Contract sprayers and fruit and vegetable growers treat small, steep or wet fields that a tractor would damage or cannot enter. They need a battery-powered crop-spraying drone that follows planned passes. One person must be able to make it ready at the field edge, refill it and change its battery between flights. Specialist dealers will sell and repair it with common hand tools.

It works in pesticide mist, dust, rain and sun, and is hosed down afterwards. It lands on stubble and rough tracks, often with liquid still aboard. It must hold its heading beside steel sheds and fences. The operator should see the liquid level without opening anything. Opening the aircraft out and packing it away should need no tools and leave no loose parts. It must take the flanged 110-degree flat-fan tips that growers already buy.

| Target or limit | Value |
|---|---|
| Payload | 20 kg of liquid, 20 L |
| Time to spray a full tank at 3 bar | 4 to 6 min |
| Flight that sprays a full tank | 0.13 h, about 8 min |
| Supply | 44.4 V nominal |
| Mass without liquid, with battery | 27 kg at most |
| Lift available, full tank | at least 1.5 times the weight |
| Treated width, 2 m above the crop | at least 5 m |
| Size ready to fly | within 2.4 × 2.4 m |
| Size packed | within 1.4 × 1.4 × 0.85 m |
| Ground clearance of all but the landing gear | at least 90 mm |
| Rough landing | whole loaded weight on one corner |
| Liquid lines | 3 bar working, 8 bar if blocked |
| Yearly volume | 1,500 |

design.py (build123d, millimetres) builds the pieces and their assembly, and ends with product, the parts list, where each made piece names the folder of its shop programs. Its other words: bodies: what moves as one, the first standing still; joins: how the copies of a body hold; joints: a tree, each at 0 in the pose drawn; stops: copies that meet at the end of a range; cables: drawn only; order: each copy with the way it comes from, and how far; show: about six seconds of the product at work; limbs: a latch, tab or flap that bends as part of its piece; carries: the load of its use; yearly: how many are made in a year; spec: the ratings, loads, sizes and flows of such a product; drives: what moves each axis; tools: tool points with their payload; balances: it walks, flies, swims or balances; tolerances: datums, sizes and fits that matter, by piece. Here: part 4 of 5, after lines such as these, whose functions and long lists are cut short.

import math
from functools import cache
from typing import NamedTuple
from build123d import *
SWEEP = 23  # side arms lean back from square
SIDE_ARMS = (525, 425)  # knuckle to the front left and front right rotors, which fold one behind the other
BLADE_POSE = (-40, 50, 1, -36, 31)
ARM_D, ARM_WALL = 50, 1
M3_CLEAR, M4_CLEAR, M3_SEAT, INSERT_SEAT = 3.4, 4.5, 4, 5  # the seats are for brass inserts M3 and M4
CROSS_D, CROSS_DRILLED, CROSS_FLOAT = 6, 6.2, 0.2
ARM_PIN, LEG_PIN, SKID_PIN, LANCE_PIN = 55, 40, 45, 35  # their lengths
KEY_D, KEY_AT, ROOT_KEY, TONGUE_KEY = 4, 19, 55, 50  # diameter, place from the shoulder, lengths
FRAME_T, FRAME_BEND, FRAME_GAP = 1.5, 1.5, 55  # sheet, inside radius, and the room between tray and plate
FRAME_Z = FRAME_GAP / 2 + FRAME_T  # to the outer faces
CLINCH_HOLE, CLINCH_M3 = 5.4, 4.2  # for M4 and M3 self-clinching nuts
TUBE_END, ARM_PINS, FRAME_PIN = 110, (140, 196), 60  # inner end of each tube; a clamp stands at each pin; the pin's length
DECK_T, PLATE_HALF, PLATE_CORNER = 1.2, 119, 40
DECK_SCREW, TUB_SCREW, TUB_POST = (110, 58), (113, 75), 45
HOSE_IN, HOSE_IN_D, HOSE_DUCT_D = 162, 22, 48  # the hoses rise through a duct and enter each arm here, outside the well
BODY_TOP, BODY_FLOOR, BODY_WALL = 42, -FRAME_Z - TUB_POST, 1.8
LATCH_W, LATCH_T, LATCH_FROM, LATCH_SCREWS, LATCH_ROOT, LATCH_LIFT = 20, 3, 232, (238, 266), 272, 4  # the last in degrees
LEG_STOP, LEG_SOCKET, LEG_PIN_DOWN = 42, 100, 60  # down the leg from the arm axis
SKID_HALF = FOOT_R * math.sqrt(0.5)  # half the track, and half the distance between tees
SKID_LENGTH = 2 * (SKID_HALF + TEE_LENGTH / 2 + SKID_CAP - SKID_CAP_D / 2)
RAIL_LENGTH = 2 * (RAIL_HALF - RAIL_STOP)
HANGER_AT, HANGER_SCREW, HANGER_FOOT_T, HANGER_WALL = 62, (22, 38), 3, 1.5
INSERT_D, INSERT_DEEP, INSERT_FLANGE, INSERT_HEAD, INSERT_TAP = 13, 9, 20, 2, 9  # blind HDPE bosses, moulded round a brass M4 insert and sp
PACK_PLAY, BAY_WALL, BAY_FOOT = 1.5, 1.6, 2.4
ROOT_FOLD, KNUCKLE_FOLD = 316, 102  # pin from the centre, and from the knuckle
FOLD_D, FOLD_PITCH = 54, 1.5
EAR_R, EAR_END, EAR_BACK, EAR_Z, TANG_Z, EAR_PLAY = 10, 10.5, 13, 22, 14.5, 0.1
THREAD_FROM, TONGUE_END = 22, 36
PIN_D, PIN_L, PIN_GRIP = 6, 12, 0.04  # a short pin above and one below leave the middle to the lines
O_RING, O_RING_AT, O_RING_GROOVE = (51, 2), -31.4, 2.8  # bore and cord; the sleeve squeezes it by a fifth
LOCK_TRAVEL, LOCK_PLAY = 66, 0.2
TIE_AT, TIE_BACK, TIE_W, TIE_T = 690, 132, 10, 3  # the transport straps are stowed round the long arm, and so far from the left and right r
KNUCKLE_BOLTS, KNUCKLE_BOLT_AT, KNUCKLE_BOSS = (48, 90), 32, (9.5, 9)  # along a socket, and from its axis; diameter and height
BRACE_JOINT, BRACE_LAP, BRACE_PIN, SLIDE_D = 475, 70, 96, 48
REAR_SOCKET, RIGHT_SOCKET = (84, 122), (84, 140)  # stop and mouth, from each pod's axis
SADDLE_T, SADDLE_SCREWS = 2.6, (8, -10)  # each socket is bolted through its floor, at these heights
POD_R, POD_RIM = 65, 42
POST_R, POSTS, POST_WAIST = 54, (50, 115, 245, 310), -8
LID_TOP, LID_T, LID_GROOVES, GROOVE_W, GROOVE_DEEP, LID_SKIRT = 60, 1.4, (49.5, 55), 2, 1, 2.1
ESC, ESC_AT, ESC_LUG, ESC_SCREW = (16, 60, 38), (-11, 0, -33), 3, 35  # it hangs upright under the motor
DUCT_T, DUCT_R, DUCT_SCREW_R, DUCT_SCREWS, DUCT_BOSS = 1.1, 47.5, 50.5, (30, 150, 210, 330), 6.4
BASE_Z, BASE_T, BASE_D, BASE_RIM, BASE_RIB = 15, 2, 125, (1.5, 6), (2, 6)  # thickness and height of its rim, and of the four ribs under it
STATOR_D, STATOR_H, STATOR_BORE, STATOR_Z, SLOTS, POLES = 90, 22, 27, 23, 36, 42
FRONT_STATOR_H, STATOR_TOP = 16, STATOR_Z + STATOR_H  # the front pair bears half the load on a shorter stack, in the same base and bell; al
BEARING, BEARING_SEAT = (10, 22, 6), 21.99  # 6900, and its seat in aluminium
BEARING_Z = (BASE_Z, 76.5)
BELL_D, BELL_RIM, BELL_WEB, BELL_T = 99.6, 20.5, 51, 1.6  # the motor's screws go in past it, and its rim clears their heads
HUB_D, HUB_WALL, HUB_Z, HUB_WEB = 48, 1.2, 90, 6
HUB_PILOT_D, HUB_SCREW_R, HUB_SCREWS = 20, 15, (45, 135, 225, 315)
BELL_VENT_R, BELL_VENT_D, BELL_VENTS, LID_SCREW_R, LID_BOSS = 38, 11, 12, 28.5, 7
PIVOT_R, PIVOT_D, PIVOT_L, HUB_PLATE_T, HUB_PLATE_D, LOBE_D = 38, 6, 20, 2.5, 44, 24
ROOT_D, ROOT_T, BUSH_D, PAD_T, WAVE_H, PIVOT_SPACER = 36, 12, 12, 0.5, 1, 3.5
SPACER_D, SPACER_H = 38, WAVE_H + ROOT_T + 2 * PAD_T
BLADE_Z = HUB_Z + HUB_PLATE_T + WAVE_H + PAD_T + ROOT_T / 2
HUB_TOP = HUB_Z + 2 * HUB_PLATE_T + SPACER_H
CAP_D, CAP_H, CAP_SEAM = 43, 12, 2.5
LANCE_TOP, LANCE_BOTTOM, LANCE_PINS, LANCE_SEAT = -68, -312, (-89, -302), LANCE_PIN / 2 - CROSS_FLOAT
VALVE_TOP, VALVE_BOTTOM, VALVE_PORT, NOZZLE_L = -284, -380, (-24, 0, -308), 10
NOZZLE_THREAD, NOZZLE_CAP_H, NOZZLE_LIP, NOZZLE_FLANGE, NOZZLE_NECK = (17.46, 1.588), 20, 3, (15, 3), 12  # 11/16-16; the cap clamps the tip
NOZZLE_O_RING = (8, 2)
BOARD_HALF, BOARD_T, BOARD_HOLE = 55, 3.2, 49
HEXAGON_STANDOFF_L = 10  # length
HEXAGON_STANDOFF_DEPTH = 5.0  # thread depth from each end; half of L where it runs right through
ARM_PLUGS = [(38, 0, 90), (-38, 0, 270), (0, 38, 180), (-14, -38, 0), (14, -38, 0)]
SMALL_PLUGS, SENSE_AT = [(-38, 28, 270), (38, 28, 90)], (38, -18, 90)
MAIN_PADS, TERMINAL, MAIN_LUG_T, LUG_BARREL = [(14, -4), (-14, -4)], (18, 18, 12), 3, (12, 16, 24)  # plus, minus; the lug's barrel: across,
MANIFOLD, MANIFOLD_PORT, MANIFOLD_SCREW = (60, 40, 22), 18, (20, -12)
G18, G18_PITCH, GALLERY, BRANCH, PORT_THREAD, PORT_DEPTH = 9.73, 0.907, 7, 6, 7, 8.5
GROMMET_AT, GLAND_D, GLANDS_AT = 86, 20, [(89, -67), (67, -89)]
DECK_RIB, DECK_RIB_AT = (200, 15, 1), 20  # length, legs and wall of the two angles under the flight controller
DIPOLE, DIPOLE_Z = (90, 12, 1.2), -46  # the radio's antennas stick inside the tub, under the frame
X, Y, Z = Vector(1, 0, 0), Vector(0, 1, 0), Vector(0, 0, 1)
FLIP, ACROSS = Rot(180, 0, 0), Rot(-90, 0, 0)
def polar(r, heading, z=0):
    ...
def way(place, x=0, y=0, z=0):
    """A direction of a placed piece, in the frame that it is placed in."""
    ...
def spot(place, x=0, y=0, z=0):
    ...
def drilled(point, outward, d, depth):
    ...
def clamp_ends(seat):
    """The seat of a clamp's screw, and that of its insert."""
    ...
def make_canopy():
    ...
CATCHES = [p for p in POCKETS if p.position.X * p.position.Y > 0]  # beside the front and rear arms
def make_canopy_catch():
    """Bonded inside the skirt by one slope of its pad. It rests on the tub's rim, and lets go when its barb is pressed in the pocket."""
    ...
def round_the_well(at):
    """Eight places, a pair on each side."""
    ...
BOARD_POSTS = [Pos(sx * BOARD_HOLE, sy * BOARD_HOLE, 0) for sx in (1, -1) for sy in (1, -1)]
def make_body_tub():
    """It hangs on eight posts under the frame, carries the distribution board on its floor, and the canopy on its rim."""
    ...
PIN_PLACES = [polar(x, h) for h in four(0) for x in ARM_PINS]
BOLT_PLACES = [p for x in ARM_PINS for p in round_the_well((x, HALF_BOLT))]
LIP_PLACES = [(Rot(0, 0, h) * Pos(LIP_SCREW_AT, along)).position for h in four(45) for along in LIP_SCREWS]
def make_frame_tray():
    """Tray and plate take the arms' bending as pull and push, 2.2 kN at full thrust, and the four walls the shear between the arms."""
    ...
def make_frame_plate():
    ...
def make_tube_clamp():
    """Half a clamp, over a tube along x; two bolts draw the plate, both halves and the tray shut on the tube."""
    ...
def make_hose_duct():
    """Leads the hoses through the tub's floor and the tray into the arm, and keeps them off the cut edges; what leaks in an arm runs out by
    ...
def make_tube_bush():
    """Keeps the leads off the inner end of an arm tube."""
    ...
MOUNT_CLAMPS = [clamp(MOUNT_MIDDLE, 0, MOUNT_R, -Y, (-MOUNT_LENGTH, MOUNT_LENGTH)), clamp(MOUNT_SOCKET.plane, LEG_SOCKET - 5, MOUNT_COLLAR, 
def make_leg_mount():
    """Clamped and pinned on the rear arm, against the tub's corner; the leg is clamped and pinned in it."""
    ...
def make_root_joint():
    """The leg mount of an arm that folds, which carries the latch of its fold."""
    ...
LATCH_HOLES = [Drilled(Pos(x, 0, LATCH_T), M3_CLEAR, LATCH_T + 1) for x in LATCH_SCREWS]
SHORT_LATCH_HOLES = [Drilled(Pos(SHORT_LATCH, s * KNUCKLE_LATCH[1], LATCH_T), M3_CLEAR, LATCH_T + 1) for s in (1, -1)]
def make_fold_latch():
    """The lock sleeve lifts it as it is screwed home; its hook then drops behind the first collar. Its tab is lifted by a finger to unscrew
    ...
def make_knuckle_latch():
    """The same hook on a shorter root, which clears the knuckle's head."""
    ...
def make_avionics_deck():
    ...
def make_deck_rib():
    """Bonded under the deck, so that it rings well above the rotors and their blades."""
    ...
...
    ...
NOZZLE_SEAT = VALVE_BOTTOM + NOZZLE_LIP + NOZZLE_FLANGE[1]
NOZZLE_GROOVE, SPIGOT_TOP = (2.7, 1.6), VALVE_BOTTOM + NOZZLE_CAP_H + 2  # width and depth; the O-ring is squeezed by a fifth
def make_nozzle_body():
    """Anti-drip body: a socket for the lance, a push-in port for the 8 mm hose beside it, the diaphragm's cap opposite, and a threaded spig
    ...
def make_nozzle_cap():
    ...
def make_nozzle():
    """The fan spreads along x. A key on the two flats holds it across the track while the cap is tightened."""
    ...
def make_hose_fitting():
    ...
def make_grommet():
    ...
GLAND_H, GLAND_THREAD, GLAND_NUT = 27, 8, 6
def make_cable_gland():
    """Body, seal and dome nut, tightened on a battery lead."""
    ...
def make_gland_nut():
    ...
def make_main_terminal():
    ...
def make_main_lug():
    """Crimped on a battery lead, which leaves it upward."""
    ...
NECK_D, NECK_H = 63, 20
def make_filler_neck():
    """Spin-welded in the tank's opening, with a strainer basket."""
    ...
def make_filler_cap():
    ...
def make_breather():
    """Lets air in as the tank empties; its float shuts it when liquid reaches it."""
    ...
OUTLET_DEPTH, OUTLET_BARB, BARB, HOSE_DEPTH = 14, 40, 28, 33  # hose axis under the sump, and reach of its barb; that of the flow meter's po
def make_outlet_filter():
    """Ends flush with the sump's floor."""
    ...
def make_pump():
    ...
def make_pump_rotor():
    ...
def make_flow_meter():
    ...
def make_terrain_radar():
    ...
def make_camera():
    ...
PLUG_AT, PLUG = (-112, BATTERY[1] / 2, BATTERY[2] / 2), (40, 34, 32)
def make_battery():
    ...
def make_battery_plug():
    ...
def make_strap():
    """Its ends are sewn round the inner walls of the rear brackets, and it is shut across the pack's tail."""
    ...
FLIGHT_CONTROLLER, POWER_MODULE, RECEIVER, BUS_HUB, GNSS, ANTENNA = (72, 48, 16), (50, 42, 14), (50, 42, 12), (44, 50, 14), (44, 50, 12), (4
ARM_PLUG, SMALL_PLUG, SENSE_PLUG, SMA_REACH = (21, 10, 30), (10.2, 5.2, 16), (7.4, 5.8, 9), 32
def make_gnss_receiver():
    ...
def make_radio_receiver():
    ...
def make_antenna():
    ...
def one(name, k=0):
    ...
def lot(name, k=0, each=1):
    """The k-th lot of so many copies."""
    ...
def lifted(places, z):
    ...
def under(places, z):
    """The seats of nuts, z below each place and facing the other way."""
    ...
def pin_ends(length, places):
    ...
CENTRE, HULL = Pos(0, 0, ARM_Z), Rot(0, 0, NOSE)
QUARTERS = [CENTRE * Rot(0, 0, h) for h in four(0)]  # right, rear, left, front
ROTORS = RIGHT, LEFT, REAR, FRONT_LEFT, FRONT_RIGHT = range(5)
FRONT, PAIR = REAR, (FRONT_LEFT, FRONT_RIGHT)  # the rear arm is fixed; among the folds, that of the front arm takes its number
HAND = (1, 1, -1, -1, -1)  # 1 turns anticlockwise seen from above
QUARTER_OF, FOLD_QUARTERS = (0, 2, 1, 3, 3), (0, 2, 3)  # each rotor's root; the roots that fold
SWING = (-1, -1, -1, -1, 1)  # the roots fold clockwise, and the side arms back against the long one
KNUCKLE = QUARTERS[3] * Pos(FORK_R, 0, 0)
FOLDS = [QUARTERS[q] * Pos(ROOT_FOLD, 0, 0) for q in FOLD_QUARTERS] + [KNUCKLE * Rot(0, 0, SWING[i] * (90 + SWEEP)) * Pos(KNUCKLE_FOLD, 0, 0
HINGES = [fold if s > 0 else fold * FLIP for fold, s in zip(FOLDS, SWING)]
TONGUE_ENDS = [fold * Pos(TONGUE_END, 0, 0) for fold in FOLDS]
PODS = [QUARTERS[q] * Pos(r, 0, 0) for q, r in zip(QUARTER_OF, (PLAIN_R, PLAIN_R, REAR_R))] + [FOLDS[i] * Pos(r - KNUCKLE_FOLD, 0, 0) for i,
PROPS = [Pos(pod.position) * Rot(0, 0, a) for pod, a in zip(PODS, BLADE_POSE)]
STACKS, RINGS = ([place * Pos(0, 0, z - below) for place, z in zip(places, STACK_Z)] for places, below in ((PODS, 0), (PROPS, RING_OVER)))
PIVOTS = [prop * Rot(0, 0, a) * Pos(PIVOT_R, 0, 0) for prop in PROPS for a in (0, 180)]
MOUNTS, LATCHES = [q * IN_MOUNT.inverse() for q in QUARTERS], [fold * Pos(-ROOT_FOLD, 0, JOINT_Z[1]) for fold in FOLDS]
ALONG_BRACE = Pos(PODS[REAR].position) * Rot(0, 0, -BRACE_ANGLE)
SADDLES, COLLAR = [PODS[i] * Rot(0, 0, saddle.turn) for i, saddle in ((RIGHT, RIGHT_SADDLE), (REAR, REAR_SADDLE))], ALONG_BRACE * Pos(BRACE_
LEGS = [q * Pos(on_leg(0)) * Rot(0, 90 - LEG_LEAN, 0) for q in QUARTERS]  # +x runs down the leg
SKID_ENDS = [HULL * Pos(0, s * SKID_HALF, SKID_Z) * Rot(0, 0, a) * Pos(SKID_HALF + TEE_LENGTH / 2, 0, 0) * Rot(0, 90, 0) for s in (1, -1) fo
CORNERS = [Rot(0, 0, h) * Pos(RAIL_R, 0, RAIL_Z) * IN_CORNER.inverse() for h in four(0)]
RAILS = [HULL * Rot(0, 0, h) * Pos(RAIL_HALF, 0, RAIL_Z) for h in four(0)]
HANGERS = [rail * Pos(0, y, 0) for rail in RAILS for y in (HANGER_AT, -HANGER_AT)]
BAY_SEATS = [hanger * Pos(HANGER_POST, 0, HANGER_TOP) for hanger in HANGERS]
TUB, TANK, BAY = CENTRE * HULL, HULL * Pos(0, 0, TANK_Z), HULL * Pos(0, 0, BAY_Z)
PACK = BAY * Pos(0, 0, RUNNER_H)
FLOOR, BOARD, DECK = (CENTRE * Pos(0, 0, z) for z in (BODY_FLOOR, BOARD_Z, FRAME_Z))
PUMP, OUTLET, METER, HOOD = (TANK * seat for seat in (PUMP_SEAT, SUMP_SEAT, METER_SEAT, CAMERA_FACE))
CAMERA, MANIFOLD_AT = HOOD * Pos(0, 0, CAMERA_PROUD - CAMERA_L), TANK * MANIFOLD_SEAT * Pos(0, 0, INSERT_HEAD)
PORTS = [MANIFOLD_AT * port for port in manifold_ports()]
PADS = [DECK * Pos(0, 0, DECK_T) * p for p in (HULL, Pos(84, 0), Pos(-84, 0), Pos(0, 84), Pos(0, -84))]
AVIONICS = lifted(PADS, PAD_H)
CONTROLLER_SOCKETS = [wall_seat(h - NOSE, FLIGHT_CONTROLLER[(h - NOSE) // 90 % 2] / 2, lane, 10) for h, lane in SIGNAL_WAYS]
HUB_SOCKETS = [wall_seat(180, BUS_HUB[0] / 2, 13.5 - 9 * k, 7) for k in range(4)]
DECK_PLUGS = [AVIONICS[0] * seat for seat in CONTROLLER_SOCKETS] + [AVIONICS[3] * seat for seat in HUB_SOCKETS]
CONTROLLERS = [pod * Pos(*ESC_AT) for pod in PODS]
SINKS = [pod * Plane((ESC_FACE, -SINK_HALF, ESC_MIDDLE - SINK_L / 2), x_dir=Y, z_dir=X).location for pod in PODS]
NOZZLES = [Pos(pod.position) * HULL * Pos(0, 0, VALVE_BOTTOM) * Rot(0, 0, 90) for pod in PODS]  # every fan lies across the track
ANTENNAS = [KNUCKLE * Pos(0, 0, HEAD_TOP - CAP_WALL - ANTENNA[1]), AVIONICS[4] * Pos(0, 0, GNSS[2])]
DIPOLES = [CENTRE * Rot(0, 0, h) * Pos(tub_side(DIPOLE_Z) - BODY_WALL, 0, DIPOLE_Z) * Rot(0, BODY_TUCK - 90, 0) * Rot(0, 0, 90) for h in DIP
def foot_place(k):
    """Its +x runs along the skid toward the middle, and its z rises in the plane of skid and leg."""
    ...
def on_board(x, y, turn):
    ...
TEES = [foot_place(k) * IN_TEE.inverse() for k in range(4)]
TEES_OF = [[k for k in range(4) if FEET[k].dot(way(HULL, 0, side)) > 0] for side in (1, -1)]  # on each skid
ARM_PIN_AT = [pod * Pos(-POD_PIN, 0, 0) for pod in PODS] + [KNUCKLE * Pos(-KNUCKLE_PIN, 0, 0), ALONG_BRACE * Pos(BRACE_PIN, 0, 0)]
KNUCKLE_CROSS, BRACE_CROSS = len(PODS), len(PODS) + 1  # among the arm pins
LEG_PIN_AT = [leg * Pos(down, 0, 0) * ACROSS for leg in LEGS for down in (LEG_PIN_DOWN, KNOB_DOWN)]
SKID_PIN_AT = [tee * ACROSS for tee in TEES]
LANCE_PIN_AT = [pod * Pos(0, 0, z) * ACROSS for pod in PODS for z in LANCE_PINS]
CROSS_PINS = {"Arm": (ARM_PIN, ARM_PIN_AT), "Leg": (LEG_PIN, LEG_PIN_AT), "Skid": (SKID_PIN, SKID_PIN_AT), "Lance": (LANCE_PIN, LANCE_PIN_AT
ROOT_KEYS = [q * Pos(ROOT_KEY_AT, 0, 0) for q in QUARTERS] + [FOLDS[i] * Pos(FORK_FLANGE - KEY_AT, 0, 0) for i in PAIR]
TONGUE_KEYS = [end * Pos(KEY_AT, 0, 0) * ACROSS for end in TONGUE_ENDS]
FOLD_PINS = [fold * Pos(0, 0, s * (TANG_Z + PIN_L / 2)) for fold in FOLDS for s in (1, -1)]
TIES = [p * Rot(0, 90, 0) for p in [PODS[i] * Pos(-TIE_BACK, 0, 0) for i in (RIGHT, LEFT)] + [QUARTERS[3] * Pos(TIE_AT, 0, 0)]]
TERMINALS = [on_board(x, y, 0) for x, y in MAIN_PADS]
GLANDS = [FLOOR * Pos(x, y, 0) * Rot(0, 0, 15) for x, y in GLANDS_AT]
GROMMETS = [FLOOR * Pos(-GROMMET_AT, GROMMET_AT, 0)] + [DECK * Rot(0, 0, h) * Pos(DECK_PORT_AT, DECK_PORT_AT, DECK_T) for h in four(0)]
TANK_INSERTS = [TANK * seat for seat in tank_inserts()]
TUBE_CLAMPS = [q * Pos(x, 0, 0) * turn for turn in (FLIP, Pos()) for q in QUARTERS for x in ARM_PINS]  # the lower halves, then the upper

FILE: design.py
BOLT_SEATS, LIP_SEATS, DECK_SEATS = ([DECK * Pos(p) for p in places] for places in (BOLT_PLACES, LIP_PLACES, round_the_well(DECK_SCREW)))
TUB_SEATS = [FLOOR * Pos(p) for p in round_the_well(TUB_SCREW)]
MOTOR_SEATS = [pod * Pos(polar(POST_R, h, BASE_Z)) for pod in PODS for h in POSTS]
LID_SEATS = [prop * Pos(polar(LID_SCREW_R, h, LID_TOP)) for prop in PROPS for h in LID_SCREWS]
DUCT_SEATS = [pod * Pos(polar(DUCT_SCREW_R, h, BASE_FLOOR)) for pod in PODS for h in DUCT_SCREWS]
ESC_SEATS = [controller * Pos(0, s * ESC_SCREW, ESC[2] - ESC_LUG) * FLIP for controller in CONTROLLERS for s in (1, -1)]
KNUCKLE_HALVES = [KNUCKLE * FLIP, KNUCKLE]
KNUCKLE_SEATS = [KNUCKLE * Pos(p + Z * KNUCKLE_BOSS[1]) for p in KNUCKLE_BOLT_PLACES]
CAP_SEATS = [half * hole.place for half in KNUCKLE_HALVES for hole in CAP_HOLES]
LATCH_SEATS = [latch * hole.place for i, latch in enumerate(LATCHES) for hole in (SHORT_LATCH_HOLES if i in PAIR else LATCH_HOLES)]
SADDLE_SEATS = [saddle * drilled((-drum_r(z) - SADDLE_T, 0, z), -X, M4_CLEAR, 0).place for saddle in SADDLES for z in SADDLE_SCREWS]
SADDLE_GRIP = 4.8  # floor and drum

POD_COPIES = ["Right pod-1", "Pod-1", "Rear pod-1", "Pod-2", "Pod-3"]
MOUNT_COPIES = ["Root joint-1", "Leg mount-1", "Root joint-2", "Root joint-3"]
ROOT_TUBES = ["Root tube-1", "Rear arm tube-1", "Root tube-2", "Root tube-3"]
POD_TUBES, FOLD_TUBES = (lot("Plain arm tube", 0, 2) + [middle, "Left side tube-1", "Right side tube-1"] for middle in ("Rear arm tube-1", "Long arm tube-1"))
CLAMPED = [(MOUNT_COPIES, MOUNTS, MOUNT_CLAMPS), (lot("Skid tee", 0, 4), TEES, TEE_CLAMPS), (lot("Rail corner", 0, 4), CORNERS, CORNER_CLAMPS), (lot("Tank hanger", 0, 8), HANGERS, HANGER_CLAMPS)]
CLAMPED += [(POD_COPIES, PODS, POD_CLAMPS), (["Brace collar-1"], [COLLAR], BRACE_CLAMPS), (["Right brace socket-1"], SADDLES[:1], RIGHT_SADDLE.clamps)]
CLAMP_OWNERS, CLAMP_HEADS, CLAMP_NUTS = zip(*[(copy, *clamp_ends(place * seat)) for copies, places, clamps in CLAMPED for copy, place in zip(copies, places) for seat, _ in clamps])
BY_HAND = len(CLAMP_HEADS) - 2  # from here on, the two clamps on the brace's slide, which have levers


if __name__ == "__main__":

    def copies(piece, places):
        return [place * piece for place in places]

    assembly = Compound(children=[
        CENTRE * make_frame_tray(),  # Frame tray-1
        DECK * Pos(0, 0, -FRAME_T) * make_frame_plate(),  # Frame plate-1
        *copies(make_tube_clamp(), TUBE_CLAMPS),  # Tube clamp
        *copies(make_spring_pin(PIN_D, FRAME_PIN), [CENTRE * Pos(p) for p in PIN_PLACES]),  # Frame pin
        TUB * make_body_tub(),  # Body tub-1
        *copies(make_hose_duct(), [q * Pos(HOSE_IN, 0, 0) for q in QUARTERS]),  # Hose duct
        *copies(make_tube_bush(), [q * Pos(TUBE_END, 0, 0) for q in QUARTERS]),  # Tube bush
        *copies(make_root_joint(), [MOUNTS[q] for q in FOLD_QUARTERS]),  # Root joint
        MOUNTS[1] * make_leg_mount(),  # Leg mount-1
        *copies(make_fold_latch(), LATCHES[:FRONT_LEFT]),  # Fold latch
        *copies(make_knuckle_latch(), LATCHES[FRONT_LEFT:]),  # Knuckle latch
        CENTRE * make_canopy(),  # Canopy-1
        *copies(make_canopy_catch(), [TUB * pocket for pocket in CATCHES]),  # Canopy catch
        DECK * make_avionics_deck(),  # Avionics deck-1
        BOARD * make_distribution_board(),  # Distribution board-1
        *copies(make_deck_rib(), [DECK * Rot(0, 0, h) * Pos(0, -DECK_RIB_AT, 0) * FLIP for h in (0, 180)]),  # Deck rib
        MANIFOLD_AT * make_manifold(),  # Manifold-1
        *copies(make_damping_pad(), PADS),  # Damping pad
        *copies(make_root_tube(), [QUARTERS[q] * Pos(TUBE_END, 0, 0) for q in FOLD_QUARTERS]),  # Root tube
        QUARTERS[1] * Pos(TUBE_END, 0, 0) * make_rear_arm_tube(),  # Rear arm tube-1
        *copies(make_plain_arm_tube(), [TONGUE_ENDS[RIGHT], TONGUE_ENDS[LEFT]]),  # Plain arm tube
        TONGUE_ENDS[FRONT] * make_long_arm_tube(),  # Long arm tube-1
        TONGUE_ENDS[FRONT_LEFT] * make_left_side_tube(),  # Left side tube-1
        TONGUE_ENDS[FRONT_RIGHT] * make_right_side_tube(),  # Right side tube-1
        *copies(make_knuckle_half(), KNUCKLE_HALVES),  # Knuckle half
        KNUCKLE * make_knuckle_head(),  # Knuckle head-1
        KNUCKLE * FLIP * make_knuckle_foot(),  # Knuckle foot-1
        ALONG_BRACE * Pos(REAR_SOCKET[0], 0, 0) * make_brace_tube(),  # Brace tube-1
        COLLAR * Pos(-BRACE_LAP, 0, 0) * make_brace_slide(),  # Brace slide-1
        COLLAR * make_brace_collar(),  # Brace collar-1
        SADDLES[0] * make_right_brace_socket(),  # Right brace socket-1
        SADDLES[1] * make_rear_brace_socket(),  # Rear brace socket-1
        *copies(make_fold_fork(), HINGES),  # Fold fork
        *copies(make_fold_tongue(), HINGES),  # Fold tongue
        *copies(make_fold_liner(), [hinge * Pos(EAR_END, 0, 0) for hinge in HINGES]),  # Fold liner
        *copies(make_lock_sleeve(), FOLDS),  # Lock sleeve
        *copies(make_spring_pin(PIN_D + PIN_GRIP, PIN_L), FOLD_PINS),  # Fold pin
        *copies(make_spring_pin(KEY_D, ROOT_KEY), ROOT_KEYS),  # Root pin
        *copies(make_spring_pin(KEY_D, TONGUE_KEY), TONGUE_KEYS),  # Tongue pin
        *copies(ring(ARM_D, ARM_D + 2 * TIE_T, TIE_W), TIES),  # Transport strap
        *copies(make_o_ring(*O_RING), [fold * Pos(O_RING_AT, 0, 0) * Rot(0, 90, 0) for fold in FOLDS]),  # Sleeve O-ring
        *copies(make_pod(), [PODS[i] for i in (LEFT, *PAIR)]),  # Pod
        PODS[RIGHT] * make_right_pod(),  # Right pod-1
        PODS[REAR] * make_rear_pod(),  # Rear pod-1
        *copies(make_pod_lid(), PROPS),  # Pod lid
        *copies(make_air_duct(), PODS),  # Air duct
        *copies(make_speed_controller(), CONTROLLERS),  # Speed controller
        *copies(make_heat_sink(), SINKS),  # Heat sink
        *copies(make_plug(PHASE_PLUG), [controller * ESC_SOCKET for controller in CONTROLLERS]),  # Motor plug
        *copies(make_plug(SIGNAL_PLUG), DECK_PLUGS),  # Signal plug
        *copies(make_motor_base(), PODS),  # Motor base
        *copies(make_stator_stack(STATOR_H), STACKS[:FRONT_LEFT]),  # Motor stator
        *copies(make_stator_windings(STATOR_H), STACKS[:FRONT_LEFT]),  # Motor windings
        *copies(make_magnet_ring(STATOR_H), RINGS[:FRONT_LEFT]),  # Motor magnet ring
        *copies(make_stator_stack(FRONT_STATOR_H), STACKS[FRONT_LEFT:]),  # Front motor stator
        *copies(make_stator_windings(FRONT_STATOR_H), STACKS[FRONT_LEFT:]),  # Front motor windings
        *copies(make_magnet_ring(FRONT_STATOR_H), RINGS[FRONT_LEFT:]),  # Front motor magnet ring
        *copies(make_motor_bell(), PROPS),  # Motor bell
        *copies(make_motor_shaft(), PROPS),  # Motor shaft
        *copies(make_bearing_outer(), [p * Pos(0, 0, z) for p in PODS for z in BEARING_Z]),  # Bearing outer ring
        *copies(ring(BEARING[0], 13.8, BEARING[2]), [p * Pos(0, 0, z) for p in PROPS for z in BEARING_Z]),  # Bearing inner ring
        *copies(make_wave_washer(10.2, 15, 0.4, HUB_Z - HUB_WEB - BASE_TOP), lifted(PROPS, BASE_TOP)),  # Bearing spring
        *copies(ring(5.3, 15, 1), lifted(PROPS, SHAFT_END - 1)),  # Shaft washer
        *copies(make_button_screw(5, 10), under(PROPS, 1 - SHAFT_END)),  # Shaft screw with thread lock
        *copies(make_hub_plate(), [p * Pos(0, 0, z) for p in PROPS for z in (HUB_Z, HUB_TOP - HUB_PLATE_T)]),  # Hub plate
        *copies(make_hub_spacer(), lifted(PROPS, HUB_Z + HUB_PLATE_T)),  # Hub spacer
        *copies(make_hub_cap(), lifted(PROPS, HUB_TOP)),  # Hub cap
        *copies(make_cap_screw(3, 25), [p * Pos(polar(HUB_SCREW_R, h, HUB_TOP)) for p in PROPS for h in HUB_SCREWS]),  # Hub screw with thread lock
        *copies(make_blade_ccw(), [p * Pos(0, 0, BLADE_Z) for k, p in enumerate(PIVOTS) if HAND[k // 2] > 0]),  # Propeller blade CCW
        *copies(make_blade_cw(), [p * Pos(0, 0, BLADE_Z) for k, p in enumerate(PIVOTS) if HAND[k // 2] < 0]),  # Propeller blade CW
        *copies(ring(PIVOT_D + 0.2, BUSH_D, SPACER_H), lifted(PIVOTS, HUB_Z + HUB_PLATE_T)),  # Pivot bush
        *copies(make_wave_washer(BUSH_D + 0.3, 22, 0.25, WAVE_H), lifted(PIVOTS, HUB_Z + HUB_PLATE_T)),  # Pivot spring
        *copies(ring(BUSH_D + 0.2, 22, PAD_T), [p * Pos(0, 0, BLADE_Z + z) for p in PIVOTS for z in (-ROOT_T / 2 - PAD_T, ROOT_T / 2)]),  # Friction washer
        *copies(make_pivot_screw(), lifted(PIVOTS, HUB_TOP - PIVOT_L)),  # Pivot screw
        *copies(ring(PIVOT_D + 0.2, BUSH_D, PIVOT_SPACER), lifted(PIVOTS, HUB_Z - PIVOT_SPACER)),  # Pivot spacer
        *copies(make_pivot_nut(), under(PIVOTS, PIVOT_SPACER - HUB_Z)),  # Pivot nut
        *copies(make_lance(), [p * Pos(0, 0, LANCE_TOP) * Rot(0, 0, 180) * Rot(0, 90, 0) for p in PODS]),  # Lance
        *copies(make_nozzle_body(), PODS),  # Nozzle body
        *copies(make_o_ring(*NOZZLE_O_RING), lifted(PODS, NOZZLE_SEAT + NOZZLE_GROOVE[1] / 2)),  # Nozzle O-ring
        *copies(make_nozzle(), NOZZLES),  # Nozzle
        *copies(make_nozzle_cap(), lifted(PODS, VALVE_BOTTOM)),  # Nozzle cap
        *copies(make_leg(), [leg * Pos(LEG_STOP, 0, 0) for leg in LEGS]),  # Leg
        *copies(make_skid_tee(), TEES),  # Skid tee
        *copies(make_skid(), [foot_place(tees[0]) * Pos(SKID_HALF - SKID_LENGTH / 2, 0, 0) for tees in TEES_OF]),  # Skid
        *copies(make_skid_cap(), SKID_ENDS),  # Skid cap
        *copies(make_rail_corner(), CORNERS),  # Rail corner
        *copies(make_rail(), [rail * Rot(0, 0, 90) * Pos(-RAIL_LENGTH / 2, 0, 0) for rail in RAILS]),  # Rail
        *copies(make_tank_hanger(), HANGERS),  # Tank hanger
        TANK * make_tank(),  # Tank-1
        *copies(make_tank_insert(), TANK_INSERTS),  # Tank insert
        TANK * FILLER_SEAT * make_filler_neck(),  # Filler neck-1
        TANK * FILLER_SEAT * make_filler_cap(),  # Filler cap-1
        TANK * BREATHER_SEAT * make_breather(),  # Breather valve-1
        OUTLET * make_outlet_filter(),  # Outlet filter-1
        METER * make_flow_meter(),  # Flow meter-1
        PUMP * make_pump(),  # Pump-1
        PUMP * make_pump_rotor(),  # Pump rotor-1
        TANK * RADAR_SEAT * make_terrain_radar(),  # Terrain radar-1
        HOOD * make_camera_hood(),  # Camera hood-1
        CAMERA * make_camera(),  # Camera-1
        *copies(make_battery_runner(), [BAY * Pos(0, s * HANGER_AT, 0) for s in (1, -1)]),  # Battery runner
        *copies(make_battery_bracket(), BAY_SEATS[2:4] + BAY_SEATS[6:]),  # Battery bracket
        PACK * make_battery(),  # Battery-1
        PACK * Pos(*PLUG_AT) * make_battery_plug(),  # Battery plug-1
        BAY * make_strap(),  # Battery strap-1
        AVIONICS[0] * socketed_case(FLIGHT_CONTROLLER, CONTROLLER_SOCKETS),  # Flight controller-1
        AVIONICS[1] * case(POWER_MODULE),  # Power module-1
        AVIONICS[2] * make_radio_receiver(),  # Radio receiver-1
        AVIONICS[3] * socketed_case(BUS_HUB, HUB_SOCKETS),  # Bus hub-1
        AVIONICS[4] * make_gnss_receiver(),  # GNSS receiver-1
        *copies(make_antenna(), ANTENNAS),  # GNSS antenna
        *copies(case(DIPOLE, 1), DIPOLES),  # Radio antenna
        *copies(make_main_terminal(), TERMINALS),  # Main terminal
        *copies(make_main_lug(), lifted(TERMINALS, TERMINAL[2])),  # Main lug
        *copies(make_button_screw(8, 10), lifted(TERMINALS, TERMINAL[2] + MAIN_LUG_T)),  # Terminal screw with thread lock
        *copies(case(ARM_PLUG, 2), [on_board(*p) for p in ARM_PLUGS]),  # Arm plug
        *copies(case(SMALL_PLUG, 1.5), [on_board(*p) for p in SMALL_PLUGS]),  # Small plug
        on_board(*SENSE_AT) * case(SENSE_PLUG, 0.6),  # Sense plug-1

        *copies(make_standoff(), [FLOOR * p for p in BOARD_POSTS]),  # Standoff
        *copies(make_grommet(), GROMMETS),  # Grommet
        *copies(make_cable_gland(), GLANDS),  # Cable gland
        *copies(make_gland_nut(), under(GLANDS, BODY_WALL)),  # Gland nut
        *copies(make_hose_fitting(), PORTS),  # Hose fitting
        *copies(make_clinch_nut(4, CLINCH_HOLE, 7.9, 2), under(BOLT_SEATS, 2 * FRAME_Z) + under(LIP_SEATS, 2 * FRAME_T)),  # Tray nut
        *copies(make_clinch_nut(4, CLINCH_HOLE, 7.9, 2), under(DECK_SEATS, FRAME_T)),  # Deck nut
        *copies(make_clinch_nut(3, CLINCH_M3, 6.3, 1.5), under(LID_SEATS, LID_TOP - BELL_WEB + BELL_T)),  # Bell nut
        *copies(make_cap_screw(4, 65), BOLT_SEATS),  # Frame bolt with thread lock
        *copies(make_button_screw(4, 8), LIP_SEATS),  # Frame screw with thread lock
        *copies(make_cross_pin(TUB_POST), lifted(TUB_SEATS, TUB_POST / 2)),  # Tub post
        *copies(make_button_screw(4, 10), lifted(TUB_SEATS, TUB_POST + FRAME_T)),  # Post screw with thread lock
        *copies(make_button_screw(4, 10), under(TUB_SEATS, BODY_WALL)),  # Tub screw with nylon patch
        *copies(make_insert(4, 6), BAY_SEATS),  # Hanger insert
        *copies(make_insert(4, 6), MOTOR_SEATS),  # Pod insert
        *copies(make_insert(3, 5), CLAMP_NUTS),  # Clamp insert
        *copies(make_button_screw(3, 12), CLAMP_HEADS[:BY_HAND]),  # Clamp screw with thread lock
        *copies(make_brace_lever(), CLAMP_HEADS[BY_HAND:]),  # Brace lever
        *copies(make_insert(3, 4), lifted(LATCH_SEATS, -LATCH_T)),  # Latch insert
        *copies(make_button_screw(3, 8), LATCH_SEATS),  # Latch screw with thread lock
        *copies(make_button_screw(4, 8), lifted(DECK_SEATS, DECK_T)),  # Deck screw with thread lock
        *copies(make_button_screw(4, 8), lifted(BAY_SEATS, BAY_FOOT)),  # Bay screw with thread lock
        *copies(make_button_screw(3, 12), LID_SEATS),  # Lid screw with thread lock
        *copies(make_button_screw(4, 8), lifted(MOTOR_SEATS, BASE_T)),  # Motor screw with thread lock
        *copies(make_button_screw(4, 10), lifted(TANK_INSERTS[:-2], INSERT_HEAD + HANGER_FOOT_T)),  # Tank screw with nylon patch
        *copies(make_button_screw(4, 30), lifted(TANK_INSERTS[-2:], INSERT_HEAD + MANIFOLD[2])),  # Manifold screw with thread lock
        *copies(make_button_screw(3, 8), lifted([BOARD * p for p in BOARD_POSTS], BOARD_T)),  # Board screw with thread lock
        *copies(make_button_screw(3, 6), under([FLOOR * p for p in BOARD_POSTS], BODY_WALL)),  # Standoff screw with nylon patch
        *copies(make_cap_screw(4, 20), lifted(PROPS, HUB_TOP + CAP_H)),  # Cap screw with thread lock
        *copies(make_cross_pin(ARM_PIN), ARM_PIN_AT),  # Arm pin
        *copies(make_button_screw(4, 10), pin_ends(ARM_PIN, ARM_PIN_AT)),  # Arm screw with thread lock
        *copies(make_cross_pin(LEG_PIN), LEG_PIN_AT),  # Leg pin
        *copies(make_button_screw(4, 10), pin_ends(LEG_PIN, LEG_PIN_AT)),  # Leg screw with thread lock
        *copies(make_cross_pin(SKID_PIN), SKID_PIN_AT),  # Skid pin
        *copies(make_button_screw(4, 10), pin_ends(SKID_PIN, SKID_PIN_AT)),  # Skid screw with thread lock
        *copies(make_cross_pin(LANCE_PIN), LANCE_PIN_AT),  # Lance pin
        *copies(make_button_screw(4, 10), pin_ends(LANCE_PIN, LANCE_PIN_AT)),  # Lance screw with thread lock
        *copies(make_tapping_screw(), DUCT_SEATS),  # Duct screw
        *copies(make_tapping_screw(), CAP_SEATS),  # Knuckle screw
        *copies(make_tapping_screw(), ESC_SEATS),  # Controller screw
        *copies(make_cap_screw(4, 25), KNUCKLE_SEATS),  # Knuckle bolt
        *copies(make_lock_nut(), under(KNUCKLE_SEATS, 2 * KNUCKLE_BOSS[1])),  # Knuckle nut
        *copies(make_button_screw(4, 12), SADDLE_SEATS),  # Socket screw
        *copies(make_lock_nut(), under(SADDLE_SEATS, SADDLE_GRIP)),  # Socket nut
    ])

# ---------------------------------------------------------------- product

BLACK, ANODISED = "#1c1c1c plastic", "#1c1c1c anodised aluminium"
ALLOY, NYLON = "aluminium 6061-T6", "PA6-GF30"


def made(names, material, finish=BLACK, **more):
    return {name: {"folder": name.lower().replace(" ", "_"), "material": material, "finish": finish, **more} for name in names.split(", ")}


def thread(male, d, pitch, start, end):
    return {"male": male, "d": d, "pitch": pitch, "from": list(start), "to": list(end)}


def unit(names, sold_as, material, grams, finish=BLACK, **more):
    return {name: {"bought": sold_as, "material": material, "finish": finish, "grams": grams, **more} for name in names.split(", ")}


def cross_pin(length):
    threads = [thread(False, 4, 0.7, (0, 0, s * length / 2), (0, 0, s * (length / 2 - CROSS_TAP))) for s in (1, -1)]
    return {"bought": f"aluminium round standoff M4 x {length}, female-female, outside {CROSS_D}", "material": ALLOY, "finish": ANODISED, "grams": round(0.076 * length - 0.8, 1), "threads": threads}


def standard(names, sold_as, **more):
    return {name: {"bought": sold_as, **more} for name in names.split(", ")}


MOTOR = "frameless brushless outrunner motor 9022, 140 KV, 12S, 36 slots, 42 magnets, 5.5 N m in moving air, 8.8 N m peak"
FRONT_MOTOR = "frameless brushless outrunner motor 9016, 150 KV, 12S, 36 slots, 42 magnets, 4 N m in moving air, 6.5 N m peak"
SPRAY_PUMP = "brushless motor 48 V 60 W with driver and diaphragm pump head, 5 L/min, bypass valve at 8 bar"
GLAND_SOLD = "cable gland M20 x 1.5, nylon, IP68, for cable of 7 to 13 mm"
DARK = {"material": "stainless steel 304", "finish": "#262626 stainless steel"}  # A2, blackened
PIECES = {
    **made("Canopy", "ASA", "#f26a0c plastic"),
    **made("Canopy catch, Body tub, Camera hood, Hose duct", "ASA"),
    **made("Frame tray, Frame plate, Avionics deck", "aluminium 5052-H32", ANODISED),
    **made("Deck rib", "aluminium 6063-T6", "aluminium"),
    **made("Heat sink", "aluminium 3003-H14", ANODISED),
    **made("Distribution board", "FR4", "green"),
    **made("Manifold, Fold latch, Knuckle latch, Hub cap", "acetal (POM)"),
    **made("Damping pad", "foam", "dark grey"),
    **made("Root tube, Rear arm tube, Long arm tube, Plain arm tube, Left side tube, Right side tube, Brace tube, Brace slide, Leg, Skid, Rail, Lance", ALLOY, ANODISED),
    **made("Motor bell, Hub spacer, Fold fork", ALLOY, ANODISED),
    **made("Motor base", "aluminium A380", "#1c1c1c paint"),
    **made("Tube clamp, Pod, Right pod, Rear pod, Pod lid, Leg mount, Root joint, Knuckle half, Skid tee, Rail corner, Tank hanger", NYLON),
    **made("Brace collar, Right brace socket, Rear brace socket", NYLON),
    **made("Knuckle head, Knuckle foot, Tube bush, Fold liner, Air duct, Battery runner, Battery bracket", "PA6"),
    **made("Fold tongue", ALLOY, ANODISED, threads=[thread(True, FOLD_D, FOLD_PITCH, (THREAD_FROM, 0, 0), (TONGUE_END, 0, 0))]),
    **made("Lock sleeve", "acetal (POM)", threads=[thread(False, FOLD_D, FOLD_PITCH, (THREAD_FROM, 0, 0), (TONGUE_END, 0, 0))]),
    **made("Motor shaft", "stainless steel 303", "steel"),
    **made("Hub plate", "aluminium 7075-T6", ANODISED),
    **made("Propeller blade CCW, Propeller blade CW", NYLON, "#303030 plastic"),
    **made("Skid cap", "rubber EPDM", "black rubber"),
    **made("Tank", "HDPE", "#d4d4d2 plastic"),
    **unit("Motor stator", MOTOR, "laminated silicon steel", 238, "steel"),
    **unit("Motor windings", MOTOR, "copper, varnished", 156, "copper"),
    **unit("Motor magnet ring", MOTOR, "steel ring with neodymium magnets", 161, "nickel"),
    **unit("Front motor stator", FRONT_MOTOR, "laminated silicon steel", 179, "steel"),
    **unit("Front motor windings", FRONT_MOTOR, "copper, varnished", 129, "copper"),
    **unit("Front motor magnet ring", FRONT_MOTOR, "steel ring with neodymium magnets", 121, "nickel"),
    **unit("Speed controller", "potted field-oriented speed controller 12S 120 A, IP67, on a flat heat spreader, with potted power and signal leads and a sealed motor socket", "aluminium, potted board", 80, "dark grey paint"),
    **standard("Bearing outer ring", "BEARING 6900"),
    **standard("Bearing inner ring", "BEARING 6900"),
    **unit("Bearing spring", "nested wave spring 10.2 x 15, stainless, free height 2.5, 30 N at 1.5", "stainless spring steel 301", 0.3, "steel", flexible=True),
    **unit("Pivot spring", "wave spring washer 12.3 x 22 x 0.25, stainless, free height 1.6, 70 N at 1", "stainless spring steel 301", 0.5, "steel", flexible=True),
    **unit("Pivot bush", "hard-anodised aluminium spacer 6.2 x 12 x 14", "aluminium 7075-T6", 3.2, ANODISED),
    **unit("Pivot spacer", "hard-anodised aluminium spacer 6.2 x 12 x 3.5", "aluminium 7075-T6", 0.8, ANODISED),
    **unit("Pivot nut", "all-metal flange lock nut M5, ISO 7044, stainless A2", "stainless steel 304", 2, DARK["finish"], threads=[thread(False, 5, 0.8, (0, 0, 0), (0, 0, PIVOT_NUT_H))]),
    **unit("Shaft washer", "large washer 5.3 x 15 x 1, stainless A2", "stainless steel 304", 1.2, "steel"),
    **unit("Brace lever", "miniature adjustable clamping lever, stainless stud M3 x 16 with nylon patch", "PA6, stainless steel", 5, threads=[thread(True, 3, 0.5, (0, 0, 0), (0, 0, -16))]),
    **unit("Friction washer", "nylon friction washer 12.2 x 22 x 0.5", "PA6", 0.15),
    **unit("Pivot screw", "shoulder screw 6 x 20, M5, ISO 7379, stainless A2", "stainless steel 304", 8.2, DARK["finish"], threads=[thread(True, 5, 0.8, (0, 0, -2.4), (0, 0, -9.5))]),
    **unit("Nozzle body", "anti-drip nozzle body with diaphragm check valve, 8 mm push-in port, spigot 11/16-16 UN", "PP", 36, threads=[thread(True, *NOZZLE_THREAD, (0, 0, NOZZLE_SEAT), (0, 0, SPIGOT_TOP))]),
    **unit("Nozzle cap", "nozzle cap nut 11/16-16 UN, fluted, for flanged tips", "PP", 4, threads=[thread(False, *NOZZLE_THREAD, (0, 0, NOZZLE_CAP_H), (0, 0, NOZZLE_LIP))]),
    **standard("Nozzle O-ring", f"ORING {NOZZLE_O_RING[0]}x{NOZZLE_O_RING[1]}", material="rubber FKM"),
    **unit("Nozzle", "flanged flat-fan spray nozzle 110-02, with key flats, 0.8 L/min at 3 bar", "acetal", 2, "#a8a8a8 plastic"),
    **unit("Tank insert", "blind spin-weld boss with a moulded-in brass M4 insert, 20 mm flange, for a 13 mm hole", "HDPE", 2.6, "#d4d4d2 plastic", threads=[thread(False, 4, 0.7, (0, 0, INSERT_HEAD), (0, 0, INSERT_HEAD - INSERT_TAP))]),
    **unit("Filler neck", "spin-weld filler neck M63 x 4 with strainer", "HDPE", 28, "#d4d4d2 plastic", threads=[thread(True, NECK_D, 4, (0, 0, 4), (0, 0, NECK_H))]),
    **unit("Filler cap", "tank cap M63 x 4 with EPDM seal", "PP", 28, threads=[thread(False, NECK_D, 4, (0, 0, 6), (0, 0, NECK_H))]),
    **unit("Breather valve", "spin-weld breather valve with roll-over float, for a 12 mm hole", "HDPE", 8),
    **unit("Outlet filter", "spin-weld tank outlet with 50 mesh filter, cap and barb for 12 mm hose", "HDPE", 30),
    **unit("Flow meter", "flow meter 12 V, CAN, 0.3 to 6 L/min, 10 bar, 8 mm push-in ports", "acetal", 35),
    **unit("Pump", SPRAY_PUMP, "aluminium, PP", 270),
    **unit("Pump rotor", SPRAY_PUMP, "steel with magnets", 90, "steel"),
    **unit("Terrain radar", "24 GHz terrain-following radar 12 V 2 W, CAN", "PC", 75),
    **unit("Camera", "multispectral camera 12 V 4 W, Ethernet", "aluminium, glass", 70, "#101010 plastic"),
    **unit("Battery", "hard-cased lithium battery pack 12S 44.4 V 16 Ah 710 Wh, 25 C, with protection board and thermistor", "lithium cells in a PC case", 4200, "#202020 plastic"),
    **unit("Battery plug", "anti-spark battery plug QS12, for 35 mm2 leads, 250 A lasting, 600 A peak", "PA6", 55, "#f26a0c plastic"),
    **unit("Battery strap", "hook-and-loop battery strap 12 x 400", "fabric", 6, "black fabric"),
    **unit("Transport strap", "rubber stretch strap 10 x 3 x 170 with hook, 30 N", "rubber EPDM", 6, "black rubber"),
    **unit("Flight controller", "agricultural flight controller 5 V 3 W with IMU and barometer", "aluminium", 87, "dark grey paint"),
    **unit("Power module", "power module 18 to 60 V in, 12 V 3 A and 5 V 3 A out", "aluminium", 42, "dark grey paint"),
    **unit("Radio receiver", "2.4 GHz control, telemetry and video link 12 V 5 W, Ethernet, two SMA sockets", "ABS", 35, "#34507a plastic"),
    **unit("Radio antenna", "2.4 GHz self-adhesive strip dipole 90 x 12, 3 dBi, with coaxial lead and SMA plug", "FR4", 5),
    **unit("Bus hub", "CAN and Ethernet hub 12 V", "ABS", 35),
    **unit("GNSS receiver", "RTK GNSS receiver with heading from two antennas, 5 V 1.5 W", "aluminium", 30, "dark grey paint"),
    **unit("GNSS antenna", "active multi-band GNSS patch antenna 44 x 12, with coaxial lead", "ABS", 22, "white plastic"),
    **unit("Main terminal", "power terminal M8, 36 pins, tinned brass, 350 A", "brass", 27, "steel", threads=[thread(False, 8, 1.25, (0, 0, TERMINAL[2]), (0, 0, 2))]),
    **unit("Main lug", "right-angle cable lug 35 mm2, M8, tinned copper, with heat-shrink boot", "copper", 18, "steel"),
    **unit("Motor plug", "overmoulded right-angle cable plug with gasket and latch, IP67, 3 pins, 120 A", "PA6, brass", 10),
    **unit("Signal plug", "keyed and latched signal plug, 1.25 pitch", "PA6", 0.3, "white plastic"),
    **unit("Arm plug", "XT90 plug and board socket, 90 A, 120 A peak", "PA6, brass", 14, "yellow plastic"),
    **unit("Small plug", "XT30 plug and board socket, 30 A", "PA6, brass", 2, "yellow plastic"),
    **unit("Sense plug", "JST XH plug and board socket, 2 pins", "PA6", 0.5, "white plastic"),
    **unit("Standoff", "hexagon standoff M3 x 10, female-female, 5.5 across flats, brass", "brass", 1.76, "brass", threads=[thread(False, 3, 0.5, (0, 0, z), (0, 0, HEXAGON_STANDOFF_DEPTH)) for z in (0, HEXAGON_STANDOFF_L)]),
    **unit("Grommet", "push-fit rubber grommet for a 20 mm hole, 20 x 15, 1.5 mm panel", "rubber", 1.9, "black rubber"),
    **unit("Cable gland", GLAND_SOLD, "PA6", 12.8, threads=[thread(True, GLAND_D, 1.5, (0, 0, 0), (0, 0, -GLAND_THREAD))]),
    **unit("Gland nut", GLAND_SOLD, "PA6", 2, threads=[thread(False, GLAND_D, 1.5, (0, 0, 0), (0, 0, GLAND_NUT))]),
    **unit("Hose fitting", "push-in fitting G1/8, 8 mm tube, straight, 10 bar, with seal", "acetal", 4, "black plastic", threads=[thread(True, G18, G18_PITCH, (0, 0, 0), (0, 0, -6))]),
    **unit("Fold pin", f"coiled spring pin {PIN_D} x {PIN_L}, stainless, ISO 8750", "stainless spring steel 301", 1.6, "steel"),
    **unit("Frame pin", f"coiled spring pin {PIN_D} x {FRAME_PIN}, stainless, ISO 8750", "stainless spring steel 301", 8.2, "steel"),
    **unit("Root pin", f"coiled spring pin {KEY_D} x {ROOT_KEY}, stainless, ISO 8750", "stainless spring steel 301", 3.6, DARK["finish"]),
    **unit("Tongue pin", f"coiled spring pin {KEY_D} x {TONGUE_KEY}, stainless, ISO 8750", "stainless spring steel 301", 3, DARK["finish"]),
    **standard("Sleeve O-ring", f"ORING {O_RING[0]}x{O_RING[1]}", material="rubber EPDM"),  # with silicone grease
    **{f"{kind} pin": cross_pin(length) for kind, (length, _) in CROSS_PINS.items()},
    "Tub post": cross_pin(TUB_POST),
    **standard("Hanger insert, Pod insert", "INSERT M4x6"),
    **standard("Clamp insert", "INSERT M3x5"),
    **standard("Latch insert", "INSERT M3x4"),
    **standard("Tray nut, Deck nut", "CLINCH M4", material=DARK["material"]),
    **standard("Bell nut", "CLINCH M3", material=DARK["material"]),
    **standard("Frame bolt with thread lock", "ISO4762 M4x65", **DARK),
    **standard("Frame screw with thread lock, Deck screw with thread lock, Bay screw with thread lock, Motor screw with thread lock", "ISO7380 M4x8", **DARK),
    **standard("Post screw with thread lock, Arm screw with thread lock, Leg screw with thread lock, Skid screw with thread lock, Lance screw with thread lock", "ISO7380 M4x10", **DARK),
    **standard("Tank screw with nylon patch, Tub screw with nylon patch", "ISO7380 M4x10", **DARK),  # liquid thread lock would crack ASA and the radar's case
    **standard("Socket screw", "ISO7380 M4x12", **DARK),
    **standard("Manifold screw with thread lock", "ISO7380 M4x30", **DARK),
    **standard("Terminal screw with thread lock", "ISO7380 M8x10", **DARK),
    **standard("Standoff screw with nylon patch", "ISO7380 M3x6", **DARK),
    **standard("Board screw with thread lock, Latch screw with thread lock", "ISO7380 M3x8", **DARK),
    **standard("Lid screw with thread lock", "ISO7380 M3x12", **DARK),
    **standard("Clamp screw with thread lock", "ISO7380 M3x12", **DARK),
    **standard("Shaft screw with thread lock", "ISO7380 M5x10", **DARK),
    **standard("Hub screw with thread lock", "ISO4762 M3x25", **DARK),
    **standard("Cap screw with thread lock", "ISO4762 M4x20", **DARK),
    **standard("Knuckle bolt", "ISO4762 M4x25", **DARK),
    **standard("Knuckle nut, Socket nut", "ISO10511 M4", **DARK),
    **standard("Controller screw, Duct screw, Knuckle screw", "TAPPING 2.9x9.5", **DARK),
}


def xyz(v):
    return [round(c, 4) + 0.0 for c in v]


def blade_copy(k):
    return one("Propeller blade CCW" if HAND[k // 2] > 0 else "Propeller blade CW", 2 * HAND[:k // 2].count(HAND[k // 2]) + k % 2)


def motor_part(part, i):
    return one(f"Front motor {part}", PAIR.index(i)) if i in PAIR else one(f"Motor {part}", i)


def lots(i, **each):
    """The i-th share of these pieces."""
    return [copy for name, count in each.items() for copy in lot(name.replace("_", " "), i, count)]


def clamps_in(*owners):
    return [k for k, owner in enumerate(CLAMP_OWNERS) if owner in owners]


def clamp_copies(owner):
    return [one("Clamp insert", k) for k in clamps_in(owner)] + [one("Brace lever", k - BY_HAND) if k >= BY_HAND else one("Clamp screw with thread lock", k) for k in clamps_in(owner)]


def pod_copies(i):
    """All that stands still on a pod."""
    motor = lots(i, Pod_insert=4, Air_duct=1, Duct_screw=4, Speed_controller=1, Heat_sink=1, Controller_screw=2, Motor_plug=1, Motor_base=1, Motor_screw_with_thread_lock=4, Bearing_outer_ring=2) + [motor_part("stator", i), motor_part("windings", i)]
    lance = lots(i, Lance=1, Lance_pin=2, Lance_screw_with_thread_lock=4, Nozzle_body=1, Nozzle=1, Nozzle_cap=1) + [one("Nozzle O-ring", i)]
    return [POD_COPIES[i]] + clamp_copies(POD_COPIES[i]) + lots(i, Arm_pin=1, Arm_screw_with_thread_lock=2) + motor + lance


AVIONICS_UNITS = ["Flight controller-1", "Power module-1", "Radio receiver-1", "Bus hub-1", "GNSS receiver-1"]
BOARD_PARTS = lot("Arm plug", 0, len(ARM_PLUGS)) + lot("Small plug", 0, 2) + ["Sense plug-1"] + lot("Main terminal", 0, 2)
DECK_PLUG_COPIES, HALVES = lot("Signal plug", 0, len(DECK_PLUGS)), lot("Knuckle half", 0, 2)
ARMS = ["right arm", "left arm", "front arm", "left side arm", "right side arm"]  # beyond each fold
FOLD_ON, POD_ON = ["frame"] * 3 + [ARMS[FRONT]] * 2, ARMS[:REAR] + ["frame"] + ARMS[REAR + 1:]
BODIES = {"frame": ["Frame tray-1"], "pump rotor": ["Pump rotor-1"], "brace slide": ["Brace slide-1"]}
for i, arm in enumerate(ARMS):
    BODIES[arm] = [FOLD_TUBES[i]] + lots(i, Fold_tongue=1, Fold_pin=2, Fold_liner=1, Tongue_pin=1) + ([] if i in PAIR else lot("Transport strap", i))
    BODIES[f"sleeve {i + 1}"] = lot("Lock sleeve", i)
for i in ROTORS:
    BODIES[POD_ON[i]] += pod_copies(i)
    BODIES[f"rotor {i + 1}"] = lots(i, Motor_bell=1, Bell_nut=4, Pod_lid=1, Lid_screw_with_thread_lock=4, Motor_shaft=1, Bearing_inner_ring=2, Bearing_spring=1, Shaft_washer=1, Shaft_screw_with_thread_lock=1, Hub_plate=2, Hub_spacer=1, Hub_screw_with_thread_lock=4, Hub_cap=1, Cap_screw_with_thread_lock=1, Pivot_bush=2, Pivot_spring=2, Friction_washer=4, Pivot_screw=2, Pivot_spacer=2, Pivot_nut=2) + [motor_part("magnet ring", i)]
    BODIES.update({f"blade {k + 1}": [blade_copy(k)] for k in (2 * i, 2 * i + 1)})
BODIES[ARMS[RIGHT]] += ["Right brace socket-1"] + clamp_copies("Right brace socket-1") + lots(0, Socket_screw=2, Socket_nut=2)
BODIES[ARMS[FRONT]] += HALVES + lots(0, Knuckle_head=1, Knuckle_foot=1, Knuckle_bolt=6, Knuckle_nut=6, Knuckle_screw=4, GNSS_antenna=1) + lots(KNUCKLE_CROSS, Arm_pin=1, Arm_screw_with_thread_lock=2)
BODIES[ARMS[FRONT]] += [one(name, i) for i in PAIR for name in ("Fold fork", "Sleeve O-ring")] + lot("Root pin", 2, 2)
BODIES[ARMS[FRONT]] += lot("Knuckle latch", 0, 2) + [copy for i in PAIR for copy in lots(i, Latch_insert=2, Latch_screw_with_thread_lock=2)]


def joined(how, *pairs):
    return [[a, b, how] for many, b in pairs for a in ([many] if isinstance(many, str) else many)]


def corners_of(rail):
    return [one("Rail corner", (rail + k) % 4) for k in (2, 3)]


JOINS = joined("glue", (lot("Hose duct", 0, 4) + lot("Radio antenna", 0, 2), "Body tub-1"), (lot("Canopy catch", 0, 4), "Canopy-1"), ("Camera-1", "Camera hood-1"), ("GNSS antenna-1", "Knuckle head-1"), ("GNSS antenna-2", "GNSS receiver-1"))
JOINS += joined("glue", (lot("Damping pad", 0, 5) + lot("Deck rib", 0, 2), "Avionics deck-1"), *zip(AVIONICS_UNITS, lot("Damping pad", 0, 5)))  # the pads are sticky on both faces
JOINS += joined("snap", (lot("Canopy catch", 0, 4), "Body tub-1"))
JOINS += joined("press", (lot("Tray nut", 0, len(BOLT_SEATS + LIP_SEATS)), "Frame tray-1"), (lot("Deck nut", 0, 8), "Frame plate-1"))
JOINS += joined("press", ("Battery plug-1", "Battery-1"), (DECK_PLUG_COPIES[:-4], "Flight controller-1"), (DECK_PLUG_COPIES[-4:], "Bus hub-1"))  # all brass inserts are knurled and set with heat, and plugs are pushed in by hand
JOINS += joined("press", *zip(lot("Clamp insert", 0, len(CLAMP_OWNERS)), CLAMP_OWNERS), *zip(lot("Hanger insert", 0, 8), lot("Tank hanger", 0, 8)))
JOINS += joined("weld", (["Filler neck-1", "Outlet filter-1", "Breather valve-1"] + lot("Tank insert", 0, len(TANK_INSERTS)), "Tank-1"))  # spun in; the tank is then tested under water at 0.1 bar
JOINS += joined("solder", (BOARD_PARTS, "Distribution board-1"))  # only the socket is soldered, and its plug pulls out of it
JOINS += joined("tie", (["Battery bracket-1", "Battery bracket-4", "Battery-1"], "Battery strap-1"))  # shut by hook and loop
JOINS += joined("tie", *zip(lot("Transport strap", 0, 3), FOLD_TUBES))  # stowed; for transport they are hooked round the folded arms
JOINS += joined("clamp", ("Brace collar-1", "Brace tube-1"))
for k in range(4):
    JOINS += joined("clamp", (corners_of(k) + lot("Tank hanger", k, 2), one("Rail", k)), ([one("Skid tee", k), MOUNT_COPIES[k]], one("Leg", k)), (MOUNT_COPIES[k], ROOT_TUBES[k]))
    JOINS += joined("glue", (one("Tube bush", k), ROOT_TUBES[k]))
    JOINS += joined("press", *[(lot("Frame pin", k, 2), held) for held in ("Frame plate-1", ROOT_TUBES[k], "Frame tray-1")])  # reamed through all three, once the bolts have drawn the clamps shut
    JOINS += joined("press", ([ROOT_TUBES[k], MOUNT_COPIES[k]], one("Root pin", k)))  # a drill is run through all the walls
for k in range(2):
    JOINS += joined("press", (lot("Skid cap", k, 2), one("Skid", k)), (lot("Latch insert", PAIR[k], 2), HALVES[1]), ([one("Fold fork", PAIR[k])] + HALVES, one("Root pin", 4 + k)))
for i, q in enumerate(FOLD_QUARTERS):
    JOINS += joined("glue", (one("Fold fork", i), ROOT_TUBES[q])) + joined("press", (lot("Latch insert", i, 2), one("Root joint", i)))
for i in ROTORS:
    JOINS += joined("glue", ([FOLD_TUBES[i], one("Fold liner", i)], one("Fold tongue", i)), (motor_part("stator", i), one("Motor base", i)), (motor_part("magnet ring", i), one("Motor bell", i)), (one("Heat sink", i), one("Speed controller", i)))
    # The bearings' outer rings go in with retaining compound; their inner rings are a push fit, so that bell and shaft draw out
    JOINS += joined("press", (lot("Fold pin", i, 2) + [one("Tongue pin", i)], one("Fold tongue", i)), (lot("Pod insert", i, 4), POD_COPIES[i]), (lot("Bell nut", i, 4), one("Motor bell", i)), (one("Motor plug", i), one("Speed controller", i)), (lot("Bearing outer ring", i, 2), one("Motor base", i)), (lot("Bearing inner ring", i, 2) + [one("Motor bell", i)], one("Motor shaft", i)))
    JOINS += joined("clamp", (POD_COPIES[i], POD_TUBES[i]))

# Motion
ROOT_SWING = 79.7  # until the tongue's shoulder meets the step in the ears
BLADE_SWING = (-110, 110)  # back and forward, until the blade meets the hub spacer
# A side arm folds until its pod lies against the long arm
FOLD_RANGE = [ROOT_SWING] * 3 + [round(90 - SWEEP + math.degrees(math.asin((polar(KNUCKLE_FOLD, SWEEP).X - POD_R - ARM_D / 2) / (r - KNUCKLE_FOLD))), 1) for r in SIDE_ARMS]
UNLOCKED = 360 * LOCK_TRAVEL / FOLD_PITCH  # the sleeve leaves its thread after nine turns, and slides the rest
BRACE_TRAVEL = BRACE_JOINT - BRACE_LAP - BRACE_PIN - CROSS_D / 2
# With 20 L the right, left and rear rotors carry 109, 109 and 107 N in a hover, and the front pair 49 and 61 N, which balances weight and torque.
# The controller holds the pair to its share; at full thrust the five lift 1.65 times the loaded aircraft, and 3 times the empty one.
ROTOR_RPM, PUMP_RPM, FULL_THRUST = 5200, 3500, (180, 180, 180, 115, 115)  # the last in newtons
MAIN_TORQUE, FRONT_TORQUE = (5.5, 8), (4, 6.5)  # lasting and peak, N m; the speed controller's 120 A set the main motors' peak


def parked(i):
    """The hub stands across its arm, with both blades laid inward along it."""
    arm = way(PODS[i], 1)
    turn = HAND[i] * (math.degrees(math.atan2(arm.Y, arm.X)) + 90 - BLADE_POSE[i]) % 360
    return {f"rotor {i + 1}": round(turn), f"blade {2 * i + 1}": 90, f"blade {2 * i + 2}": -90}


def unlatched(i):
    return {f"latch {i + 1}": LATCH_LIFT}


def freed(i):
    """What is done before a fold can swing."""
    if i == FRONT:
        first = {name: value for k in PAIR for name, value in {**freed(k), f"fold {k + 1}": FOLD_RANGE[k]}.items()}
    else:
        first = {**parked(i), **({"brace": BRACE_TRAVEL} if i == RIGHT else {})}
    return {**first, **unlatched(i), f"lock {i + 1}": UNLOCKED}


def joint(name, kind, on, moves, at, axis, **more):
    return {"name": name, "type": kind, "on": on, "moves": moves, "at": xyz(at), "axis": xyz(axis), **more}


JOINTS = [
    joint("pump", "hinge", "frame", "pump rotor", spot(PUMP, 0, 0, HOSE_DEPTH), way(PUMP, 0, 1)),
    joint("brace", "slide", "frame", "brace slide", spot(COLLAR), way(COLLAR, -1), range=[0, BRACE_TRAVEL], holds_by=["Brace collar-1", "Brace slide-1"]),
]
LIMBS = [{"name": f"latch {i + 1}", "of": one("Knuckle latch", PAIR.index(i)) if i in PAIR else one("Fold latch", i), "box": [[LATCH_ROOT, -LATCH_W, -5], [ROOT_FOLD + 15, LATCH_W, 10]], "at": xyz(spot(LATCHES[i], LATCH_ROOT, 0, LATCH_T / 2)), "axis": xyz(way(LATCHES[i], 0, -1)), "range": [0, LATCH_LIFT]} for i in ROTORS]
DRIVES = [{"joint": "pump", "by": ["Pump-1", "Pump rotor-1"], "rated": 0.15, "peak": 0.4, "speed": 6 * PUMP_RPM}]

STOPS = [{"joint": "brace", "at": 0, "between": ["Brace slide-1", "Right brace socket-1"]}, {"joint": "brace", "at": BRACE_TRAVEL, "between": ["Brace slide-1", one("Arm pin", BRACE_CROSS)]}]
for i, arm in enumerate(ARMS):
    fold, lock, hinge = f"fold {i + 1}", f"lock {i + 1}", [one("Fold tongue", i), one("Fold fork", i)]
    JOINTS += [  # the spring pins grip the fork's ears with about 2 N m, so an arm stays where it is put; in flight the sleeve locks it
        joint(fold, "hinge", FOLD_ON[i], arm, spot(FOLDS[i]), (0, 0, SWING[i]), range=[0, FOLD_RANGE[i]], after=freed(i), holds_by=[one("Fold pin", 2 * i), hinge[1]]),
        joint(lock, "screw", arm, f"sleeve {i + 1}", spot(TONGUE_ENDS[i]), way(FOLDS[i], 1), pitch=FOLD_PITCH, range=[0, UNLOCKED], after=unlatched(i), comes_out=True, holds_by=[one("Sleeve O-ring", i), one("Lock sleeve", i)]),
    ]
    STOPS += [
        {"joint": fold, "at": 0, "between": hinge},
        {"joint": fold, "at": FOLD_RANGE[i], "between": [POD_COPIES[i], FOLD_TUBES[FRONT]] if i in PAIR else hinge},
        {"joint": lock, "at": 0, "between": [one("Lock sleeve", i), hinge[1]]},
    ]
